We've been asked to quote a small brushless propeller motor for a large maker of folding camera drones: 200,000 a year, with the terms reopened every year. So that we're never stuck at those talks, I want every bought part to be something more than one maker can supply. The motor has to turn 2200 rpm per volt. It runs off a two- or three-cell pack, 7.4 to 12.6 V, through their sensorless controller, which allows 3 A continuously and 5 A for 10 s. With their 4.7 inch propeller at 11.1 V it should pull 3 N for those 10 s, and hold 1.5 N for as long as the pack lasts, on days up to 35 °C. One motor must serve for both directions of rotation.

Keep it under 14 g, no more than 20 mm across, and no more than 17 mm from the arm to the propeller holder. The arm has four M2 screws on a 12 mm circle, reaching 2.2 to 2.7 mm into the motor, and each needs a 5 mm pad to sit on. There's a relief in the middle of the arm, 6 mm across and 2 mm deep. Between two of the screws the arm is open 3.5 mm deep, out past the motor's edge, for the wires. The controller's pads are 50 mm from the motor's centre.

On top, the propeller holder is flat underneath. Two M2 screws 10 mm apart reach 1.6 to 2.1 mm into the motor. On the same line the holder has two holes, 15.5 mm apart, for locating pins 1 mm across and 1 mm high; nothing else may stand above that face. They want the turning part balanced to ISO 21940 G6.3 at 24,000 rpm. People also tug on wires when they fit these, so 10 N on any one wire mustn't reach the winding.

The designer's answer:

### What the propeller asks of the motor

At 2200 rpm/V a motor gives 60/(2π × 2200) = 4.3 mN·m per ampere. Allowing 0.3 A for idling, that is about 12 mN·m at 3 A and 20 mN·m at 5 A. Thrust follows torque, so if 5 A pulls 3 N, 3 A pulls 1.7 N, over the continuous 1.5 N if the pack's voltage allows the speed.

The other loads are the 3 N pull along the shaft, landing blows the other way, and about 27,500 rpm unloaded on a full pack.

### Magnets outside, coils inside

Torque grows with the square of the air gap's diameter. With the magnets inside, a 20 mm housing leaves a gap of roughly 10 mm; with the magnets outside, it can be 14 mm and give twice the torque per length. The outrunner wins, although its coils then need air drawn through the motor.

I choose a core 14 mm across and 6 mm tall in an 18 mm body. Stretching the core to 8 mm would use up the height limit but add about 2.4 g of iron, magnet and copper, and the estimated 12 g would pass 14 g. Growing everything to 20 mm across scales the mass by (20/18)², to nearly 15 g.

The height adds up as 2.7 mm base plate, 0.6 clearance, 1.5 coil ends, 6 core, 1.5 coil ends, 0.5 clearance and 2.2 cap plate: 15 mm.

### Nine teeth, twelve poles, 21 turns

Nine teeth and twelve poles repeat three times round, so the sideways magnetic pulls cancel. Twelve teeth with fourteen poles would also balance, but the slots become so narrow that only two layers of this wire fit at the root, even on a 0.9 mm tooth. Nine teeth take three.

Each tooth carries an estimated 12.1 µWb. At 1.2 mm wide, with 29 sheets of 0.2 mm, it works at 12.1/(1.2 × 5.8) = 1.74 T, as narrow as I want it. The field alternates at up to 2.8 kHz. Eddy loss goes with thickness squared, so 0.35 mm sheet would lose three times as much as 0.2 mm.

Three coils in series make a phase, and the phases form a delta. With 21 turns, 3/π × 3 × 21 × 12.1 µWb × 6 pole pairs = 4.37 mN·m/A, or 2190 rpm/V. A star would need 12 turns of thicker wire, and one turn would then shift the speed by 8 % instead of 5 %. The delta may carry some circulating current, which the first motors must show. A phase has about 1.2 m of 0.25 mm wire, 0.43 Ω, which leaves 0.29 Ω between two leads.

### A bell of two metals

The magnets need steel behind them; the top does not. A steel cap would weigh about 2.7 g more than the aluminium one and break the mass limit. So a mild steel ring, 0.8 mm thick, closes the flux, and a 6061-T6 cap carries the propeller.

The ring is pressed 0.02 mm tight on a spigot and bonded on a pilot below it. Twelve pockets in the cap, 3.06 mm wide, space the magnets and stop their upper ends, so no separate jig has to set the pitch. At full speed each 0.12 g magnet pushes outward with 7.7 N, into the ring. The air gap is 0.18 mm.

The locating pins are milled in one piece with the cap. On a plain face the 0.15 mm radius at the foot of each pin would keep the holder from lying flat, unless its pin holes were chamfered by as much. So each pin rises from a groove 0.4 mm wide and 0.2 mm deep, which takes the radius. Motor torque runs from ring to cap to holder without passing through the shaft.

### A 2 mm shaft that the propeller cannot pull out

Two 2 x 5 x 2.5 mm bearings sit in the two ends of a tube that runs from the base's plate up through the core. Bearings 6 mm across would push the core's yoke out by 0.5 mm and cost two of the eight wires in a layer.

Thrust passes from the shaft through an E-clip and brass washer into the lower inner ring, then through the balls to a solid step in the base. It never relies on the bearing's press fit. Landing blows go down through the cap's hub and a shim into the upper bearing. Washers of 0.55, 0.6 or 0.65 mm set the end play under 0.1 mm.

The clip lies just outside the mounting face, where it can be pushed on sideways, and the shaft ends 1.3 mm out, inside the arm's relief. At the top the shaft is flush. Its press seat is 0.008 to 0.024 mm tight in the hub. That makes the aluminium at the bore yield, so the grip needs a push-out test.

### Processes for 200,000 a year

Base and cap are turned from bar, then milled, tapped and anodised. Die casting could make the blanks, but seats, threads and the base's rim slits would still need cutting. Each part's critical diameters are cut in one chucking, which puts the base's two bearing seats in line with the core's seat. The lower seat is therefore bored through the 4.4 mm step.

The ring is turned from tube and nickel plated. The shaft is turned from 420 stainless, hardened and ground. The sheets come from a progressive die, are baked into a stack and coated with epoxy.

Magnets, bearings, washers, clip, leads and sleeving are bought. The bearing is an ordinary MR52ZZ and the clip a DIN 6799 size 1.5. The magnets are ground to our drawing, so a second maker has to be approved.

### Air through, wires out

Air passes through three of the base's four windows, two rim slits that break into them, the slots, and two vents in the cap. The fourth window is filled round the wires. I estimate 9 K/W with the propeller running. At 3 A the motor loses 6.5 W and settles 58 K above the air. At 5 A it loses 13 W, and ten seconds add about 26 K.

Three leads leave through one base window. Each solder joint has an adhesive-lined sleeve that also grips 1.5 mm of insulation. An outer sleeve holds all three, and epoxy bonds it into the window. At 1.5 MPa one joint sleeve holds π × 1 × 2.9 × 1.5 = 13.7 N. But the outer sleeve touches only a third of its girth, which holds π × 1.5/3 × 3.3 × 1.5 = 7.8 N. Swapping two leads reverses the motor.

### Order of assembly and service

Press the bearings into the base. Wind the loose stator, solder and sleeve its leads, test and varnish it. Feed the leads through their window, glue the core on the tube against its flat, and pot the window.

Build the bell from cap, ring and magnets, then press in the shaft from above with the cap supported round its hub. Balance it with putty, add the shim, lower it into the bearings, and fit washer and clip. Taking off the clip and washer frees the bell again. The stator is bonded and potted, so a burnt winding means a new motor.

### Check against the brief

- **Diameter and height:** met, 18 mm of 20 and 15 mm of 17.
- **Mass:** 12 g estimated, under 14 g; to be weighed.
- **Speed constant:** 2190 rpm/V calculated; to be tested.
- **3 N for 10 s:** probably missed; to be tested. The motor gives 20.5 mN·m × 2100 rad/s = 43 W at 11.1 V. The ideal for 3 N from this propeller is 31 W, so the propeller must reach over 70 %, which is high for one this small. At a more usual 60 % it pulls 3 × (0.6 × 43/31)^(2/3) = 2.65 N, and 3 N would take 31/0.6 = 52 W of the 55 W that 5 A supplies, more than a motor this small can turn into work. Before we quote, the drone maker must say whether 2.65 N will do or a more efficient propeller can be fitted.
- **1.5 N continuous:** 1.7 N at 3 A if 5 A pulls 3 N, but only 2.65 × 2.7/4.7 = 1.52 N with a 60 % propeller; on three cells it hangs on the same test. On two it is missed: that propeller needs 2100 × √(1.5/2.65) = 1580 rad/s, and 3 A at 7.4 V gives (7.4 − 3 × 0.29)/0.00437 = 1490. We must ask whether two cells have to hold 1.5 N, or for a propeller that does it on less speed and power.
- **35 °C days:** about 94 °C continuous and 120 °C after a peak. The sleeves are rated at 125 °C and N52H magnets usually at 120 °C, so the margin is thin; to be tested on both. Whichever runs too hot needs a higher grade.
- **Arm and holder:** met, with M2 threads on 12 mm and 10 mm, pins 15.5 mm apart, a 5 mm pad left round each arm screw, and 1.3 mm of shaft in the 2 mm relief. The radius at the foot of each pin ends 0.05 mm below the face, so the holder's pin holes need no chamfer. The longest screws stay over 0.5 mm from the coils, but a longer screw would reach the winding. Leads hang 2.8 mm into the 3.5 mm opening and reach past 50 mm.
- **Balance:** under 6 g × 2.5 µm allows at most 0.015 g·mm; to be tested on every bell.
- **10 N on a lead:** missed as drawn, at 7.8 N between the sleeves. They must be longer, or the gaps between them filled with epoxy; then to be tested.
- **Both directions, sensorless:** met; two swapped leads reverse it, and the controller reads the idle phase.
- **More than one source:** met for bearings and clip; to be checked for leads, sleeving, winding wire, solder, potting and putty; open for the magnets, shim and thrust washers, which are made to our sizes, until second makers are approved.
- **200,000 a year:** not shown; machine times and cost have to be worked out for the quote.

design.py (build123d, millimetres) builds the pieces and their assembly, and ends with product, the parts list, where each made piece names the folder of its shop programs. Its other words: bodies: what moves as one, the first standing still; joins: how the copies of a body hold; joints: a tree, each at 0 in the pose drawn; flexible: thin and springy; cables: drawn only; order: each copy with the way it comes from, and how far; show: about six seconds of the product at work; stands: false if it is held, hung or bolted down; mounted: what a wall, door or bench holds; in_place: wound, tied or threaded where it sits; carries: the load of its use; yearly: how many are made in a year; spec: the ratings, loads, sizes and flows of such a product; drives: what moves each axis; tools: tool points with their payload.

FILE: design.py
"""1406 brushless outrunner, 2200 rpm/V, nine teeth and twelve poles. Heights count from the mounting face."""
from math import cos, pi, radians, sin, tan

from build123d import *


MOTOR_D = 18
HEIGHT = 15
LIFT = 2.8  # sleeve and leads pass under the mounting face
EDGE = 0.15  # chamfer of rims, vents and windows
SEAM = 0.1  # chamfer at the seams of the side wall
LEAD_IN = 0.15  # chamfer of the seats
GLUE = 0.02  # bond line

# Both faces take the aircraft's ISO metric screws M2 x 0.4, with thread lock. With their length tolerance they enter the base 2.2 to 2.7 mm
# and the bell 1.6 to 2.1 mm; the longest stay 0.5 mm off every wire.
# The arm has a relief of 6 mm for the clip, and is open under the lead window and out past the rim.
# Sleeve and leads leave it a pad of 5 mm, an M2 washer's size, round each screw.
THREAD_D, THREAD_PITCH, THREAD_MOUTH = 2, 0.4, 2.2

# Bearings MR52ZZ, 2 x 5 x 2.5
BEARING_BORE, BEARING_D, BEARING_W = 2, 5, 2.5
INNER_RING_D, OUTER_RING_BORE, SHIELD_DEPTH, SHIELD_GAP = 2.9, 4.3, 0.15, 0.05
BALL_CIRCLE, BALL_D, BALL_PLAY = 3.4, 0.8, 0.01
LOWER_BEARING_Z = 0.5

# Base
BASE_PLATE, SKIRT_TOP, SKIRT_BORE = 2.7, 4.4, 17
SLIT_Z, SLIT_W, SLIT_ROOT_D = (0.6, 1.7), 0.6, 15.8
MOUNT_CIRCLE, SPOKES, SPOKE_W, SPOKE_ANGLE = 12, 4, 3.3, 45
WINDOW_D, WINDOW_INNER_R, WINDOW_CORNER_R = 16.3, 4, 1
RECESS_D = 6
SEAT_D = BEARING_D - 0.01  # N7, a light press that leaves the balls their play; both seats are cut in one chucking
STEP_D = 4.4  # between the bearings
CORE_BORE = 6.4
TUBE_D = CORE_BORE - 2 * GLUE
FLAT_R = TUBE_D / 2 - 0.15  # a flat on the tube and in the core's bore clocks the stator and takes its torque
SHOULDER_D = 6.8  # the core stops on it with a ring that is masked from the epoxy
RELIEF_W, RELIEF_DEPTH = 0.5, 0.1  # so that core and bearings reach their shoulders

# Core
CORE_D, CORE_H, CORE_Z = 14, 6, 4.8
CORE_TOP = CORE_Z + CORE_H
SHEET, SHEETS = 0.2, 29  # with their bonding varnish they are pressed and baked to the core's height, a stacking factor of 0.97
SHEET_STEP = (CORE_H - SHEET) / (SHEETS - 1)
TEETH, TOOTH_ANGLE = 9, 95
TOOTH_STEP = 360 / TEETH
TOOTH_W = 1.2
YOKE_D, SHOE_R, SHOE_W = 8, 6.4, 3.5
CORE_FILLET = 0.1
COAT = 0.13  # room for the green epoxy on the stack's ends and in its slots; the wire lies on it

# Winding: three layers a tooth, every third tooth in series, the phases in delta
WIRE_D, WIRE_PITCH = 0.25, 0.27  # bare, and over the enamel
TURNS, ROW = 21, 8
PHASES = 3
TAIL_R, TAIL_L = 0.3, 0.6
CROSSOVER_R, START_Z, FINISH_Z = 3.75, CORE_Z - 0.27, CORE_Z - 1  # under the yoke
FIRST_X = YOKE_D / 2 + COAT + WIRE_D / 2
FIRST_Y = TOOTH_W / 2 + COAT + WIRE_D / 2

# Rotor ring and magnets
RING_Z, RING_TOP, RING_BORE = 4.6, 11.3, 16.4
MAGNETS, MAGNET_ANGLE = 12, 97
MAGNET_W, MAGNET_T, MAGNET_EDGE = 3, 1, 0.2
MAGNET_L, MAGNET_Z = 5.5, 5.1  # level with the middle of the core
MAGNET_TOP = MAGNET_Z + MAGNET_L
# The bell is balanced to ISO 21940 grade G6.3 at 24,000 rpm, 0.015 g mm, with putty in the cap's corner and, if needed, in the ring's mouth.
PUTTY_W, PUTTY_ARC = 0.8, 30  # size and place differ from bell to bell; a usual bead of 5 mg takes up 0.035 g mm

# Ratings
TOOTH_FLUX = 12.1e-6  # webers through a coil with the magnets warm; the tooth is at 1.75 T and the ring at 1.7 T
TORQUE_PER_AMP = 3 / pi * TEETH / PHASES * TURNS * TOOTH_FLUX * MAGNETS / 2  # 4.4 mN m/A under six-step drive
KV = 60 / (2 * pi * TORQUE_PER_AMP)  # 2190 rpm/V
VOLTS, IDLE_AMPS, RATED_AMPS, PEAK_AMPS = 11.1, 0.3, 3, 5
RATED_TORQUE, PEAK_TORQUE = (round((amps - IDLE_AMPS) * TORQUE_PER_AMP, 4) for amps in (RATED_AMPS, PEAK_AMPS))
THRUST = 3  # newtons, asked of a 4.7 inch propeller at the peak current, and probably missed: one of 60 % efficiency pulls 2.65 N, and 1.52 N at the rated current

# Shaft, shim, washer and clip
SHAFT_D = BEARING_BORE - 0.01  # slides into inner rings that are up to 0.008 under size
SHAFT_END, SHAFT_CHAMFER = -1.3, 0.3
UPPER_BEARING_Z = CORE_TOP - BEARING_W
SHIM_D, SHIM_T, END_PLAY = 3, 0.2, 0.03
WASHER_BORE, WASHER_D, WASHER_T = 2.05, 3.6, 0.6  # 0.55, 0.6 or 0.65 sets the end play under 0.1; each keeps the clip outside the base
CLIP_BORE, CLIP_D, CLIP_T, CLIP_GAP = 1.5, 4, 0.4, 1.28  # DIN 6799 size 1.5
CLIP_RELIEF_D, CLIP_RELIEF_ANGLES, CLIP_MOUTH, CLIP_ANGLE = 2.9, (100, 155), 35, 105
CLIP_SLIDE = 3  # it is pushed on across the shaft, just clear of the mounting face
CLIP_Z = LOWER_BEARING_Z - WASHER_T - CLIP_T
GROOVE_W = 0.5  # 0.44 in DIN 6799, but no blade is so narrow; the clip bears on the outer flank

# Bell cap
CAP_PLATE, CAP_BORE = 2.2, 15.3
SPIGOT_D, SPIGOT_L = RING_BORE + 0.02, 1.2  # the ring's press seat
PILOT_D, PILOT_L = RING_BORE - 2 * GLUE, 1.3  # guides the ring onto the seat and is bonded in it
SPIGOT_Z = RING_TOP - SPIGOT_L
PILOT_Z = SPIGOT_Z - PILOT_L
POCKET_W = MAGNET_W + 0.06  # pockets in pilot and spigot space the magnets and stop them
HUB_D, HUB_FACE_D, HUB_Z = 5, 3, CORE_TOP + SHIM_T + END_PLAY
HUB_BORE, SHAFT_MOUTH = 2, 2.3
SHAFT_SEAT_D, SHAFT_TAPER = HUB_BORE + 0.024, 0.5  # the shaft's press seat in the hub, H7/u6 at its upper limit, and the ground taper that leads it in
SHAFT_SEAT_Z = HUB_Z + SHAFT_TAPER
PROP_HOLES, PIN_SPAN, PIN_D, PIN_H = 10, 15.5, 1, 1  # the pins locate the propeller's holder; its two screws carry the torque
PIN_TIP_D, PIN_TIP_ANGLE, PIN_ROOT_R = 0.6, 60, 0.15
PIN_GROOVE_D, PIN_GROOVE_DEPTH = 1.8, 0.2  # keeps the radius at the pin's foot below the face, so that the holder lies flat
PIN_TIP_L = (PIN_D - PIN_TIP_D) / 2 / tan(radians(PIN_TIP_ANGLE / 2))
VENT_OUTER_R, VENT_HUB_R, VENT_TIP_R, VENT_ROOT_R = 7.6, 4, 1, 1.5
VENT_APEX, VENT_SLOPE = 1.4, 20  # the vent's straight edges, drawn on until they meet

# Sleeves and leads
LEAD_D, LAY, BUNDLE_R = 1, 10.5, 0.7
SLEEVE_AT, SLEEVE_DIP, SLEEVE_SWING = (-1.4, 6.2, 1.8), 50, 5  # where the sleeves begin, and how they slant out of the window and toward the rim
SLEEVE_WALL, SLEEVE_LIP = 0.25, 0.6  # the exit sleeve reaches past the joint sleeves by its lip
JOINT_AT, JOINT_L, LEAD_LAP = 0.4, 1.4, 1.5  # the solder joint in its sleeve, and the sleeve's hold on the lead's insulation
SLEEVE_L = JOINT_AT + JOINT_L + LEAD_LAP
JOINT_SLEEVE_D = LEAD_D + 2 * SLEEVE_WALL
POTTING_Z, POTTING_TOP = 0.6, 3.1  # black epoxy fills the lead window round the sleeve and beds the winding's ends, depth
CHANNEL_D = WIRE_D + 0.05  # the room of an enamelled and varnished wire in it
JOINT_CIRCLE_R = JOINT_SLEEVE_D / 2 / sin(radians(180 / PHASES))  # the three lie close
BUNDLE_X, BUNDLE_Z, BUNDLE_FROM, BUNDLE_END = 0.9, BUNDLE_R + LEAD_D / 2 - LIFT, 18, 44  # the twisted run behind the motor
TWIST_AT, TWIST_EASE = 23.5, 7  # where the white lead lies on the +x side, and the length over which the twist runs out
LEAD_END, LEAD_SPREAD = 52, 2
TINNED_D, TINNED_L = 0.5, 2  # for the controller's pads

UP = (Align.CENTER, Align.CENTER, Align.MIN)
OUTWARD = (Align.MIN, Align.CENTER)


def window_sketch():
    """One window of the base, between spokes along +x and +y."""
    with BuildSketch() as window:
        Circle(WINDOW_D / 2)
        with Locations((SPOKE_W / 2, SPOKE_W / 2)):
            Rectangle(MOTOR_D, MOTOR_D, align=Align.MIN, mode=Mode.INTERSECT)
        fillet(window.vertices().sort_by_distance((0, 0, 0))[1:], WINDOW_CORNER_R)
        fillet(window.vertices().sort_by_distance((0, 0, 0))[0], WINDOW_INNER_R)
    return window.sketch


def make_base():
    with BuildPart() as base:
        # Plate and skirt
        Cylinder(MOTOR_D / 2, SKIRT_TOP, align=UP)
        chamfer(base.edges().filter_by(GeomType.CIRCLE), SEAM)
        with Locations((0, 0, BASE_PLATE)):
            Cylinder(SKIRT_BORE / 2, SKIRT_TOP, align=UP, mode=Mode.SUBTRACT)
        # Windows
        with BuildSketch():
            with PolarLocations(0, SPOKES, SPOKE_ANGLE):
                add(window_sketch())
        extrude(amount=BASE_PLATE, mode=Mode.SUBTRACT)
        chamfer([e for w in base.faces().sort_by(Axis.Z)[0].inner_wires() for e in w.edges()], EDGE)
        # Rim grooves, which open into the windows as air slits
        with BuildSketch(Plane.XZ):
            with Locations(*[(SLIT_ROOT_D / 2, z) for z in SLIT_Z]):
                Rectangle(MOTOR_D, SLIT_W, align=Align.MIN)
        revolve(axis=Axis.Z, mode=Mode.SUBTRACT)
        # Bearing tube with the core's shoulder
        Cylinder(SHOULDER_D / 2, CORE_Z, align=UP)
        Cylinder(TUBE_D / 2, CORE_TOP, align=UP)
        with BuildSketch(Plane.XZ):
            with Locations((TUBE_D / 2 - RELIEF_DEPTH, CORE_Z)):
                Rectangle(RELIEF_W, RELIEF_W, align=Align.MIN)
        revolve(axis=Axis.Z, mode=Mode.SUBTRACT)
        Cylinder(STEP_D / 2, CORE_TOP, align=UP, mode=Mode.SUBTRACT)
        with Locations((0, 0, CORE_TOP)):
            Hole(SEAT_D / 2, BEARING_W)
        chamfer(base.faces().sort_by(Axis.Z)[-1].edges(), LEAD_IN)
        with BuildSketch(Plane.XY.offset(CORE_Z)):
            with PolarLocations(FLAT_R, 1, TOOTH_ANGLE):
                Rectangle(TUBE_D, TUBE_D, align=OUTWARD)
        extrude(amount=CORE_H, mode=Mode.SUBTRACT)
        with Locations((0, 0, UPPER_BEARING_Z), (0, 0, LOWER_BEARING_Z + BEARING_W - RELIEF_W)):
            Cylinder(SEAT_D / 2 + RELIEF_DEPTH, RELIEF_W, align=UP, mode=Mode.SUBTRACT)
        # Lower seat and mounting threads
        with Locations(Plane.YX):
            CounterSinkHole(SEAT_D / 2, RECESS_D / 2, LOWER_BEARING_Z + BEARING_W, 90)
            with PolarLocations(MOUNT_CIRCLE / 2, SPOKES, SPOKE_ANGLE):
                CounterSinkHole(THREAD_D / 2, THREAD_MOUTH / 2, BASE_PLATE, 90)
    return base.part


def vent_sketch():
    """The kidney vent on +y."""
    rise = VENT_APEX + MOTOR_D * tan(radians(VENT_SLOPE))
    with BuildSketch() as vent:
        Circle(VENT_OUTER_R)
        Circle(VENT_HUB_R, mode=Mode.SUBTRACT)
        Polygon((0, VENT_APEX), (MOTOR_D, rise), (0, MOTOR_D), (-MOTOR_D, rise), align=None, mode=Mode.INTERSECT)
        fillet(vent.vertices().filter_by(lambda v: abs(v.X) > VENT_HUB_R), VENT_TIP_R)
        fillet(vent.vertices().filter_by(lambda v: abs(v.X) < VENT_HUB_R), VENT_ROOT_R)
    return vent.sketch


def make_bell_cap():
    with BuildPart() as cap:
        # Side band, spigot and pilot
        with Locations((0, 0, RING_TOP)):
            Cylinder(MOTOR_D / 2, HEIGHT - RING_TOP, align=UP)
        chamfer(cap.faces().sort_by(Axis.Z)[0].edges(), SEAM)
        with Locations((0, 0, SPIGOT_Z)):
            Cylinder(SPIGOT_D / 2, SPIGOT_L, align=UP)
        with Locations((0, 0, SPIGOT_Z - LEAD_IN)):
            Cone(PILOT_D / 2, SPIGOT_D / 2, LEAD_IN, align=UP)
        with Locations((0, 0, PILOT_Z)):
            Cylinder(PILOT_D / 2, PILOT_L - LEAD_IN, align=UP)
        chamfer(cap.faces().sort_by(Axis.Z)[0].edges(), LEAD_IN)
        # Magnet pockets with their lead-in
        flank = [(POCKET_W / 2 + LEAD_IN, PILOT_Z), (POCKET_W / 2, PILOT_Z + LEAD_IN), (POCKET_W / 2, MAGNET_TOP)]
        with BuildSketch(*[Plane(place * Plane.YZ.location) for place in PolarLocations(0, MAGNETS, MAGNET_ANGLE)]):
            Polygon(*flank, *[(-y, z) for y, z in reversed(flank)], align=None)
        extrude(amount=MOTOR_D / 2, mode=Mode.SUBTRACT)
        # Room for the coil ends, and the hub
        Cylinder(CAP_BORE / 2, HEIGHT - CAP_PLATE, align=UP, mode=Mode.SUBTRACT)
        with Locations((0, 0, HUB_Z)):
            Cylinder(HUB_D / 2, HEIGHT - HUB_Z, align=UP)
        chamfer(cap.faces().filter_by(Plane.XY).sort_by_distance((0, 0, HUB_Z))[0].edges(), (HUB_D - HUB_FACE_D) / 2)
        # Vents
        with BuildSketch(Plane.XY.offset(HEIGHT)):
            with PolarLocations(0, 2):
                add(vent_sketch())
        extrude(amount=-CAP_PLATE, mode=Mode.SUBTRACT)
        chamfer(cap.faces().sort_by(Axis.Z)[-1].edges(), EDGE)
        # Shaft seat, propeller threads and locating pins
        with Locations(Plane.YX.offset(-HUB_Z)):
            CounterSinkHole(HUB_BORE / 2, HUB_BORE / 2 + LEAD_IN, CAP_PLATE, 90)
        with Locations((0, 0, HEIGHT)):
            CounterSinkHole(HUB_BORE / 2, SHAFT_MOUTH / 2, CAP_PLATE, 90)
            with PolarLocations(PROP_HOLES / 2, 2):
                CounterSinkHole(THREAD_D / 2, THREAD_MOUTH / 2, CAP_PLATE, 90)
        with Locations((0, 0, HEIGHT - PIN_GROOVE_DEPTH)):
            with PolarLocations(PIN_SPAN / 2, 2):
                Cylinder(PIN_GROOVE_D / 2, PIN_H, align=UP, mode=Mode.SUBTRACT)
                Cylinder(PIN_D / 2, PIN_GROOVE_DEPTH + PIN_H, align=UP)
        fillet(cap.edges().filter_by(GeomType.CIRCLE).filter_by_position(Axis.Z, HUB_Z, HEIGHT).group_by(SortBy.RADIUS)[0], PIN_ROOT_R)
        for top in cap.faces().group_by(Axis.Z)[-1]:
            chamfer(top.edges(), (PIN_D - PIN_TIP_D) / 2, PIN_TIP_L, reference=top)
    return cap.part


def make_balancing_putty():
    """A bead in the corner between the cap's wall and its plate."""
    with BuildPart() as putty:
        with BuildSketch(Plane.XZ):
            with Locations((CAP_BORE / 2, HEIGHT - CAP_PLATE)):
                Circle(PUTTY_W)
                Rectangle(PUTTY_W, PUTTY_W, align=Align.MAX, mode=Mode.INTERSECT)
        revolve(axis=Axis.Z, revolution_arc=PUTTY_ARC)
    return putty.part


def make_rotor_ring():
    with BuildPart() as ring:
        with BuildSketch():
            Circle(MOTOR_D / 2)
            Circle(RING_BORE / 2, mode=Mode.SUBTRACT)
        extrude(amount=RING_TOP - RING_Z)
        chamfer(ring.edges().filter_by(GeomType.CIRCLE).group_by(SortBy.RADIUS)[-1], SEAM)
        chamfer(ring.edges().filter_by(GeomType.CIRCLE).group_by(SortBy.RADIUS)[0], LEAD_IN)
    return ring.part


def make_shaft():
    with BuildPart() as shaft:
        with Locations((0, 0, SHAFT_END)):
            Cylinder(SHAFT_D / 2, HEIGHT - SHAFT_END, align=UP)
        with Locations((0, 0, HUB_Z)):
            Cone(SHAFT_D / 2, SHAFT_SEAT_D / 2, SHAFT_TAPER, align=UP)
        with Locations((0, 0, SHAFT_SEAT_Z)):
            Cylinder(SHAFT_SEAT_D / 2, HEIGHT - SHAFT_SEAT_Z, align=UP)
        rims = shaft.edges().filter_by(GeomType.CIRCLE).sort_by(Axis.Z)
        chamfer([rims[0], rims[-1]], SHAFT_CHAMFER)
        # Groove for the DIN 6799 clip
        with BuildSketch(Plane.XY.offset(CLIP_Z)):
            Circle(SHAFT_D)
            Circle(CLIP_BORE / 2, mode=Mode.SUBTRACT)
        extrude(amount=GROOVE_W, mode=Mode.SUBTRACT)
    return shaft.part


def make_lamination():
    with BuildSketch() as bore:
        Circle(CORE_BORE / 2)
        with Locations((FLAT_R + GLUE, 0)):
            Rectangle(CORE_BORE, CORE_BORE, align=OUTWARD, mode=Mode.SUBTRACT)
    with BuildPart() as lamination:
        with BuildSketch() as outline:
            Circle(YOKE_D / 2)
            with PolarLocations(0, TEETH):
                Rectangle(SHOE_R, TOOTH_W, align=OUTWARD)
            with PolarLocations(SHOE_R, TEETH):
                Rectangle(CORE_D / 2 - SHOE_R, SHOE_W, align=OUTWARD)
            fillet(outline.vertices().filter_by(lambda v: Vector(v).length < CORE_D / 2), CORE_FILLET)
            Circle(CORE_D / 2, mode=Mode.INTERSECT)
            add(bore.sketch, mode=Mode.SUBTRACT)
        extrude(amount=SHEET)
    return lamination.part


def coil_legs():
    """(x, y) of the wire in the two slots of a tooth along +x, in winding order: out, back in, and out again."""
    out = [k // 2 for k in range(2 * ROW)]
    legs = [(place, layer) for layer, row in enumerate((out, out[-2::-1], out[1:])) for place in row][: 2 * TURNS]
    return [(FIRST_X + place * WIRE_PITCH, (-1) ** n * (FIRST_Y + layer * WIRE_PITCH)) for n, (place, layer) in enumerate(legs)]


def coil_tail(leg, z, face_z):
    """From a leg down to z, in to the hub, and a short way round it."""
    x, y = leg
    corner = Vector((CROSSOVER_R**2 - y**2) ** 0.5, y, z)
    way = Vector(-corner.Y, corner.X).normalized() * (1 if y > 0 else -1)
    return [Vector(x, y, face_z), Vector(x, y, z), corner, corner + way * TAIL_L]


def coil_path():
    legs = coil_legs()
    middle = (CORE_Z + CORE_TOP) / 2
    with BuildLine() as path:
        start = coil_tail(legs[0], START_Z, middle)
        FilletPolyline(*reversed(start), radius=TAIL_R)
        here = start[0]
        for n, (a, b) in enumerate(zip(legs, legs[1:])):
            # Over the top and under the bottom in turn; the turn that opens a layer rides half a wire higher
            way, face = (-1, CORE_Z) if n % 2 else (1, CORE_TOP)
            z = face + way * abs(a[1] + b[1]) / 2
            left, right = Vector(*a, z), Vector(*b, z)
            Line(here, left)
            ThreePointArc(left, (left + right) / 2 + (0, 0, way * (right - left).length / 2), right)
            here = right
        FilletPolyline(*coil_tail(legs[-1], FINISH_Z, here.Z), radius=TAIL_R)
    return path.wire()


def make_coil():
    path = coil_path()
    with BuildPart() as coil:
        with BuildSketch(Plane(path @ 0, z_dir=path % 0)):
            Circle(WIRE_D / 2)
        sweep(path=path)
    return coil.part


def make_magnet():
    back = RING_BORE / 2 - GLUE
    with BuildPart() as magnet:
        with BuildSketch() as section:
            Circle(back)
            Circle(back - MAGNET_T, mode=Mode.SUBTRACT)
            Rectangle(MOTOR_D, MAGNET_W, align=OUTWARD, mode=Mode.INTERSECT)
            fillet(section.vertices(), MAGNET_EDGE)
        extrude(amount=MAGNET_L)
    return magnet.part


def tube(outside, bore, length):
    with BuildPart() as part:
        with BuildSketch():
            Circle(outside / 2)
            Circle(bore / 2, mode=Mode.SUBTRACT)
        extrude(amount=length)
    return part.part


def make_shim():
    return tube(SHIM_D, WASHER_BORE, SHIM_T)


def make_thrust_washer():
    return tube(WASHER_D, WASHER_BORE, WASHER_T)


def make_joint_sleeve():
    return tube(JOINT_SLEEVE_D, LEAD_D + 2 * GLUE, SLEEVE_L)


def make_bearing_outer_ring():
    # The balls are drawn as one ring, in one piece with the shields
    with BuildPart() as ring:
        add(tube(BEARING_D, OUTER_RING_BORE, BEARING_W))
        chamfer(ring.edges().filter_by(GeomType.CIRCLE).group_by(SortBy.RADIUS)[-1], SEAM)
        with Locations((0, 0, SHIELD_DEPTH)):
            add(tube(OUTER_RING_BORE, INNER_RING_D + 2 * SHIELD_GAP, BEARING_W - 2 * SHIELD_DEPTH))
        with Locations((0, 0, BEARING_W / 2)):
            Torus(BALL_CIRCLE / 2, BALL_D / 2)
    return ring.part


def make_bearing_inner_ring():
    with BuildPart() as ring:
        add(tube(INNER_RING_D, BEARING_BORE, BEARING_W))
        with Locations((0, 0, BEARING_W / 2)):
            Torus(BALL_CIRCLE / 2, BALL_D / 2 + BALL_PLAY, mode=Mode.SUBTRACT)
    return ring.part


def bundle_sketch(wall):
    """The outline of the three joint sleeves with a wall round them."""
    with BuildSketch() as bundle:
        RegularPolygon(JOINT_CIRCLE_R, PHASES)
        offset(amount=JOINT_SLEEVE_D / 2 + wall)
    return bundle.sketch


def make_exit_sleeve():
    """Shrunk round the three joint sleeves."""
    with BuildPart() as sleeve:
        extrude(bundle_sketch(SLEEVE_WALL), SLEEVE_L + SLEEVE_LIP)
        extrude(bundle_sketch(0), SLEEVE_L + SLEEVE_LIP, mode=Mode.SUBTRACT)
    return sleeve.part


def make_lead_potting():
    """The resin that is run into the lead window, as it sets round the exit sleeve and the six winding ends."""
    with BuildPart() as potting:
        with BuildSketch(Plane.XY.offset(POTTING_Z)):
            add(window_sketch(), rotation=SPOKE_ANGLE)
        extrude(amount=POTTING_TOP - POTTING_Z)
        extrude(SLEEVE * bundle_sketch(SLEEVE_WALL), SLEEVE_L + SLEEVE_LIP, mode=Mode.SUBTRACT)
        for end in PHASE_ENDS:
            _, points, ways = zip(*phase_end(*end)["through"])
            with BuildLine() as path:
                Spline(*[Vector(point) - STAND.position for point in points], tangents=[Vector(way) for way in ways])
            with BuildSketch(Plane(path.line @ 0, z_dir=path.line % 0)):
                Circle(CHANNEL_D / 2)
            sweep(path=path.line, mode=Mode.SUBTRACT)
    return potting.part


def make_e_clip():
    first, last = CLIP_RELIEF_ANGLES
    with BuildPart() as clip:
        with BuildSketch():
            Circle(CLIP_D / 2)
            Circle(CLIP_BORE / 2, mode=Mode.SUBTRACT)
            # Mouth, and the two reliefs that leave three lugs
            lip = CLIP_BORE / 2
            Rectangle(CLIP_D, CLIP_GAP, align=OUTWARD, mode=Mode.SUBTRACT)
            flare = CLIP_GAP / 2 + CLIP_D * tan(radians(CLIP_MOUTH))
            Polygon((lip, -CLIP_GAP / 2), (lip + CLIP_D, -flare), (lip + CLIP_D, flare), (lip, CLIP_GAP / 2), align=None, mode=Mode.SUBTRACT)
            for side in (1, -1):
                with BuildLine():
                    rim = CenterArc((0, 0), CLIP_RELIEF_D / 2, side * first, side * (last - first))
                    Polyline(rim @ 1, (0, 0), rim @ 0)
                make_face(mode=Mode.SUBTRACT)
        extrude(amount=CLIP_T)
    return clip.part


def make_solder_joint():
    """The tinned end of a lead with two coil ends twisted round it."""
    with BuildPart() as joint:
        Cylinder(LEAD_D / 2, JOINT_L, align=UP)
        fillet(joint.edges().filter_by(GeomType.CIRCLE), EDGE)
    return joint.part


STAND = Pos(0, 0, LIFT)
SLEEVE_WAY = Vector(1, 0, 0).rotate(Axis.Y, SLEEVE_DIP).rotate(Axis.Z, SLEEVE_SWING)
SLEEVE = Plane(SLEEVE_AT, x_dir=SLEEVE_WAY.cross(Vector(0, 0, 1)), z_dir=SLEEVE_WAY).location
JOINTS = [SLEEVE * place for place in PolarLocations(JOINT_CIRCLE_R, PHASES, rotate=False)]
TOOTH_PLACES = [Rot(0, 0, TOOTH_ANGLE + k * TOOTH_STEP) for k in range(TEETH)]
SHEET_PLACES = [Pos(0, 0, CORE_Z + k * SHEET_STEP) * TOOTH_PLACES[0] for k in range(SHEETS)]


def polar(r, angle, z):
    return Vector(r * cos(radians(angle)), r * sin(radians(angle)), z)


def cable(d, finish, points, first, last):
    """A wire of the stator through the points; it leaves along first and arrives along last."""
    ways = [first, *((b - a) / (b - a).length ** 2 + (c - b) / (c - b).length ** 2 for a, b, c in zip(points, points[1:], points[2:])), last]
    return {"d": d, "finish": finish, "through": [["stator", list(p + STAND.position), list(w.normalized())] for p, w in zip(points, ways)]}


def coil_end(tooth, start):
    """Where a coil's start or finish ends, and the way that it points."""
    *_, corner, tip = coil_tail(coil_legs()[0 if start else -1], START_Z if start else FINISH_Z, CORE_Z)
    return [v.rotate(Axis.Z, TOOTH_ANGLE + tooth * TOOTH_STEP) for v in (tip, tip - corner)]


def crossover(tooth):
    """From a coil's finish round the hub to the start of the third coil on."""
    (a, out), (b, back) = coil_end(tooth, False), coil_end(tooth - PHASES, True)
    between = [a + (b - a) * k / 4 for k in (1, 2, 3)]
    return cable(WIRE_D, "copper", [a, *(Vector(p.X, p.Y).normalized() * CROSSOVER_R + (0, 0, p.Z) for p in between), b], out, -back)


def phase_end(tooth, start, joint, side, way):
    """From the start or finish of a phase to its solder joint, where two such wires lie side by side."""
    tip, out = coil_end(tooth, start)
    sleeved = [(JOINTS[joint] * Pos(side * LEAD_D / 5, 0, z)).position for z in (0, JOINT_AT)]
    return cable(WIRE_D, "copper", [tip, *(polar(*p) for p in way), *sleeved], out, SLEEVE_WAY)


def twisted(strand, y):
    """Where one of the three leads lies at y."""
    angle = radians((y - max(y - BUNDLE_END + TWIST_EASE, 0) ** 2 / (2 * TWIST_EASE) - TWIST_AT) * 360 / LAY - strand * 360 / PHASES)
    return Vector(BUNDLE_X + BUNDLE_R * cos(angle), y, BUNDLE_Z - BUNDLE_R * sin(angle))


def lead(joint, strand, finish, way):
    """From its solder joint out of the sleeve, under the rim, and twisted with the other two; then its tinned end."""
    sleeved = [(JOINTS[joint] * Pos(0, 0, z)).position for z in (JOINT_AT + JOINT_L, SLEEVE_L - SLEEVE_WALL, SLEEVE_L)]
    points = [*sleeved, *map(Vector, way), *(twisted(strand, y) for y in range(BUNDLE_FROM, BUNDLE_END + 1))]
    end, ahead = Vector(BUNDLE_X + LEAD_SPREAD * round((points[-1].X - BUNDLE_X) / BUNDLE_R), LEAD_END, LEAD_D / 2 - LIFT), Vector(0, 1, 0)
    return [cable(LEAD_D, finish, [*points, end], SLEEVE_WAY, ahead), cable(TINNED_D, "tin", [end, end + ahead * TINNED_L], ahead, ahead)]


# Tooth, start or finish, solder joint, side in its sleeve, and the way there as (radius, angle, z). The ends are laid and varnished on the loose stator.
# They run round the hub and out over the lead window, 0.4 off the base's plate and edges and 0.8 off the mounting threads
PHASE_ENDS = [
    (0, True, 2, -1, [(3.9, 127, 4.2), (4, 127, 3.7), (4.1, 123, 3.4), (4.4, 115, 3.3), (4.9, 111, 3.3), (5.3, 110, 3.1), (5.9, 111, 2.3)]),  # A start
    (2, False, 2, 1, [(3.9, 138, 3.7), (4.1, 130, 3.3), (5.3, 117, 3.5), (6.1, 104, 3.4), (6.3, 101, 3)]),  # B finish
    (-1, True, 0, 1, [(3.8, 87, 4.5), (4, 107, 4), (4.3, 108, 3.6), (5, 106, 3)]),  # B start
    (1, False, 0, -1, [(4.3, 84, 3.3), (6.7, 92, 3.9), (6.4, 108, 3.7)]),  # C finish
    (-2, True, 1, 1, [(3.9, 61, 4.2), (4.1, 68, 3.9), (4.9, 80, 3), (5.6, 101, 3.1), (6.6, 108, 2.6)]),  # C start
    (3, False, 1, -1, [(3.8, 163, 3.8), (3.9, 155, 3.4), (4.3, 115, 4.2), (6.2, 118, 4.5), (6.8, 117, 4.5), (7.4, 110, 2.1)]),  # A finish
]
# Solder joint, place in the twist, colour, and the way from the sleeve to the twist as (x, y, z).
# the leads turn out of the sleeve on less than two diameters; the bend lies past the sleeves, and nothing flexes it.
LEADS = [
    (0, 2, "black plastic", [(1.7, 6.2, -1.7), (2.3, 7.1, -2.1), (2.7, 8.6, -2.3), (0.1, 12.4, -1.3), (0.3, 15.6, -0.8)]),
    (1, 0, "white plastic", [(1.3, 7.6, -1.9), (1.9, 8.7, -1.6), (2.2, 10, -0.8), (3.1, 12.7, -0.7), (0.6, 16.3, -2.2)]),
    (2, 1, "#d8283c plastic", [(2.2, 7.4, -1), (3.1, 9.1, -1.3), (2.4, 11.7, -1.6), (1.9, 12.7, -1.2), (1.5, 14.1, -0.7)]),
]


def copies(name, count):
    return [f"{name}-{k + 1}" for k in range(count)]


if __name__ == "__main__":
    lamination, coil, magnet = make_lamination(), make_coil(), make_magnet()
    outer_ring, inner_ring = make_bearing_outer_ring(), make_bearing_inner_ring()
    joint, joint_sleeve = make_solder_joint(), make_joint_sleeve()
    poles = [STAND * Pos(0, 0, MAGNET_Z) * Rot(0, 0, MAGNET_ANGLE + k * 360 / MAGNETS) for k in range(MAGNETS)]
    bearing_places = [STAND * Pos(0, 0, z) for z in (LOWER_BEARING_Z, UPPER_BEARING_Z)]
    assembly = Compound(children=[
        STAND * make_base(),  # Base-1
        *[STAND * place * lamination for place in SHEET_PLACES[1:-1]],  # Lamination
        *[STAND * place * lamination for place in (SHEET_PLACES[0], SHEET_PLACES[-1])],  # End lamination
        *[STAND * place * coil for place in TOOTH_PLACES],  # Coil
        *[STAND * place * Pos(0, 0, JOINT_AT) * joint for place in JOINTS],  # Solder joint
        *[STAND * place * joint_sleeve for place in JOINTS],  # Joint sleeve
        STAND * SLEEVE * make_exit_sleeve(),  # Exit sleeve-1
        STAND * make_lead_potting(),  # Lead potting-1
        *[place * outer_ring for place in bearing_places],  # Bearing outer ring
        *[place * inner_ring for place in bearing_places],  # Bearing inner ring
        STAND * make_bell_cap(),  # Bell cap-1
        STAND * Pos(0, 0, RING_Z) * make_rotor_ring(),  # Rotor ring-1
        *[place * magnet for place in poles[::2]],  # North magnet
        *[place * magnet for place in poles[1::2]],  # South magnet
        STAND * Rot(0, 0, -PUTTY_ARC / 2) * make_balancing_putty(),  # Balancing putty-1
        STAND * make_shaft(),  # Shaft-1
        STAND * Pos(0, 0, CORE_TOP) * make_shim(),  # Shim-1
        STAND * Pos(0, 0, CLIP_Z + CLIP_T) * make_thrust_washer(),  # Thrust washer-1
        STAND * Pos(0, 0, CLIP_Z) * Rot(0, 0, CLIP_ANGLE) * make_e_clip(),  # E-clip-1
    ])

STACK = ["End lamination-1", *copies("Lamination", SHEETS - 2), "End lamination-2"]
COILS, POLES = copies("Coil", TEETH), copies("North magnet", MAGNETS // 2) + copies("South magnet", MAGNETS // 2)
SOLDER, SLEEVES = copies("Solder joint", PHASES), copies("Joint sleeve", PHASES)
BEARING = "ball bearing MR52ZZ 2x5x2.5"
MAGNET = "arc magnet NdFeB N52H 3 x 1 x 5.5, nickel plated, {} pole inward"
ABOVE, BELOW = [0, 0, 1], [0, 0, -1]

product = {
    "name": "Brushless outrunner drone motor 1406, 2200 rpm/V",
    "yearly": 200000,
    "pieces": {
        "Base": {"folder": "base", "material": "aluminium 6061-T6", "finish": "#adadaf anodised aluminium"},
        "Lamination": {"folder": "lamination", "material": "electrical steel M270-35A", "finish": "steel", "inside": "#7d9c48 paint"},
        # The same sheet at the two ends of the stack, where the epoxy covers its outer face
        "End lamination": {"folder": "end_lamination", "material": "electrical steel M270-35A", "finish": "#7d9c48 paint"},
        # Enamelled wire, class 180, varnished after winding; enamel and varnish are left out
        "Coil": {"folder": "coil", "material": "copper", "finish": "copper", "flexible": True},
        "Bell cap": {"folder": "bell_cap", "material": "aluminium 6061-T6", "finish": "#adadaf anodised aluminium"},
        "Rotor ring": {"folder": "rotor_ring", "material": "mild steel S235", "finish": "#a0a2a5 nickel"},
        "Shaft": {"folder": "shaft", "material": "stainless steel 420", "finish": "stainless steel"},
        "North magnet": {"bought": MAGNET.format("north"), "material": "neodymium", "finish": "nickel", "grams": 0.12},
        "South magnet": {"bought": MAGNET.format("south"), "material": "neodymium", "finish": "nickel", "grams": 0.12},
        "Bearing outer ring": {"bought": BEARING, "material": "steel", "finish": "steel", "grams": 0.14},
        "Bearing inner ring": {"bought": BEARING, "material": "steel", "finish": "steel", "grams": 0.05},
        "Shim": {"bought": "shim washer 2 x 3 x 0.2", "material": "brass", "finish": "brass"},
        "Thrust washer": {"bought": "thrust washer 2 x 3.6 x 0.6", "material": "brass", "finish": "brass"},
        "E-clip": {"bought": "DIN6799 1.5", "finish": "steel"},
        "Solder joint": {"bought": "solder Sn96.5Ag3Cu0.5", "material": "tin", "finish": "tin", "grams": 0.01},
        "Joint sleeve": {"bought": "adhesive-lined heat-shrink tube 1.6/0.8, 125 C", "material": "rubber", "finish": "black rubber", "grams": 0.004},
        "Exit sleeve": {"bought": "adhesive-lined heat-shrink tube 4.8/2.4, 125 C", "material": "rubber", "finish": "black rubber", "grams": 0.01},
        "Lead potting": {"bought": "epoxy potting paste, black, 150 C", "material": "epoxy", "finish": "black plastic", "grams": 0.06},
        "Balancing putty": {"bought": "epoxy balancing putty, 2.5 g/cm3", "material": "epoxy", "finish": "#8a8d90 plastic", "grams": 0.005},
    },
    "bodies": {
        "stator": ["Base-1"],
        "rotor": ["Bell cap-1", "Rotor ring-1", *POLES, "Balancing putty-1", "Shaft-1", *copies("Bearing inner ring", 2), "Shim-1", "Thrust washer-1", "E-clip-1"],
    },
    "joins": [
        *[[a, b, "glue"] for a, b in zip(STACK, STACK[1:])],
        *[[sheet, "Base-1", "glue"] for sheet in STACK],
        *[[ring, "Base-1", "press"] for ring in copies("Bearing outer ring", 2)],
        # A pull on the leads goes through the sleeves' linings and the potting into the base, not into the winding.
        # At 1.5 MPa each joint sleeve holds 13 N on joint and insulation, and the primed exit sleeve 25 N in the potting.
        *[[sleeve, joint, "glue"] for sleeve, joint in zip(SLEEVES, SOLDER)],
        *[[sleeve, "Exit sleeve-1", "glue"] for sleeve in SLEEVES],
        ["Exit sleeve-1", "Lead potting-1", "glue"],
        ["Lead potting-1", "Base-1", "glue"],
        ["Shaft-1", "Bell cap-1", "press"],
        ["Rotor ring-1", "Bell cap-1", "press"],  # on the spigot
        ["Rotor ring-1", "Bell cap-1", "glue"],  # on the pilot
        *[[magnet, seat, "glue"] for magnet in POLES for seat in ("Rotor ring-1", "Bell cap-1")],
        ["Balancing putty-1", "Bell cap-1", "glue"],
        ["E-clip-1", "Shaft-1", "snap"],
    ],
    "joints": [{"name": "rotor", "type": "hinge", "on": "stator", "moves": "rotor", "at": [0, 0, LIFT + HEIGHT / 2], "axis": ABOVE}],
    "drives": [{"joint": "rotor", "by": ["Coil-1", "North magnet-1"], "rated": RATED_TORQUE, "peak": PEAK_TORQUE, "speed": round(KV * VOLTS * 6), "brake": False}],
    "tools": [{"on": "Bell cap-1", "at": [0, 0, LIFT + HEIGHT], "payload_kg": THRUST / 10}],
    "carries": [{"on": ["Bell cap-1"], "newtons": THRUST, "way": ABOVE}],
    # Supply: one rail, a lithium pack of 2 or 3 cells, 7.4 to 12.6 V, 3 A rated and 5 A peak, through the aircraft's sensorless controller, which is left out.
    # Protection: the controller limits the current to 5 A, falls back to 3 A after 10 s, and cuts off a stalled motor, which would draw 44 A; the pack's protection is the aircraft's too.
    # Motor: the controller's three outputs reach the corners of the delta by 26 AWG leads in cross-linked polyolefin, 125 C. Black: C finish, B start. White: A finish, C start. Red: B finish, A start.
    # Each phase is three coils in series, 0.43 ohm. Copper, iron and bearings lose 6.5 W at the rated current and 13 W at the peak.
    # The propeller's air takes it through vents, slots and windows at 9 K/W: on a day of 25 C the stator (1.9 J/K) settles at 85 C, and reaches 110 C in the peak's 10 s.
    # No brake, encoder, sensor or fan: the controller reads the idle phase, brakes by the winding, and stops when disarmed.
    # A phase is one unbroken wire; between the coils and to the solder joints it is drawn as cables
    "cables": [
        *[crossover(tooth) for tooth in range(0, -2 * PHASES, -1)],
        *[phase_end(*end) for end in PHASE_ENDS],
        *[part for each in LEADS for part in lead(*each)],
    ],
    "order": [
        {"put": ["Base-1"]},
        {"put": ["Bearing outer ring-1", "Bearing inner ring-1"], "from": BELOW, "travel": 8},
        {"put": ["Bearing outer ring-2", "Bearing inner ring-2"], "from": ABOVE, "travel": 8},
        {"group": "wound stator", "steps": [
            # The sheets are stacked on a mandrel with a flat, baked under pressure, and coated as one
            {"put": STACK[:1]},
            *[{"put": [sheet], "from": ABOVE, "travel": 5} for sheet in STACK[1:]],
            *[{"put": [coil], "in_place": "wound"} for coil in COILS],
            # The leads are soldered on and sleeved in a jig, in the open; then the winding is tested and varnished
            *[{"put": [joint], "from": list(SLEEVE_WAY), "travel": 5} for joint in SOLDER],
            *[{"put": [sleeve], "from": list(SLEEVE_WAY), "travel": 5} for sleeve in SLEEVES],
            {"put": ["Exit sleeve-1"], "from": list(SLEEVE_WAY), "travel": 5},
        ]},
        {"put": ["@wound stator"], "from": ABOVE, "travel": 15},  # leads first, through their window; the flat brings the sleeve over it
        {"put": ["Lead potting-1"], "in_place": "poured"},
        {"group": "bell", "steps": [
            {"put": ["Bell cap-1"]},
            {"put": ["Rotor ring-1"], "from": BELOW, "travel": 5},
            {"put": POLES, "from": BELOW, "travel": 8},  # each into its pocket, poles alternating
            {"put": ["Shaft-1"], "from": ABOVE, "travel": 18},  # the cap's plate lies on a tube round the hub; the flat ram stops on the output face, which leaves the shaft flush within 0.01
            {"put": ["Balancing putty-1"], "path": [[-2, 0, 0], [0, 0, -10]]},  # pressed in on the balancing machine, once the glue has cured
            {"put": ["Shim-1"], "from": BELOW, "travel": 14},
        ]},
        {"put": ["@bell"], "from": ABOVE, "travel": 16},
        {"put": ["Thrust washer-1"], "from": BELOW, "travel": 5},
        {"put": ["E-clip-1"], "path": [list(polar(-CLIP_SLIDE, CLIP_ANGLE, 0)), [0, 0, -5]]},
    ],
    "show": [{"move": {"rotor": 180}, "seconds": 1.5}, {"move": {"rotor": 1620}, "seconds": 3, "steady": True}, {"move": {"rotor": 1440}, "seconds": 1.5}],
    "stands": False,
    "mounted": ["Base-1"],
    "spec": {
        "grams": 12,
        "size": [MOTOR_D, MOTOR_D, LIFT + HEIGHT + PIN_H],  # with sleeve and leads under the base, without the leads' run
        "volts": VOLTS,
        "watts": round(VOLTS * RATED_AMPS),
        "mates": [["Base-1", f"PCD {MOUNT_CIRCLE}"], ["Base-1", "M2"], ["Bell cap-1", "M2"]],
        "loads": [{"on": "Bell cap-1", "newtons": THRUST, "way": ABOVE}, {"joint": "rotor", "newton_metres": PEAK_TORQUE}],
    },
}
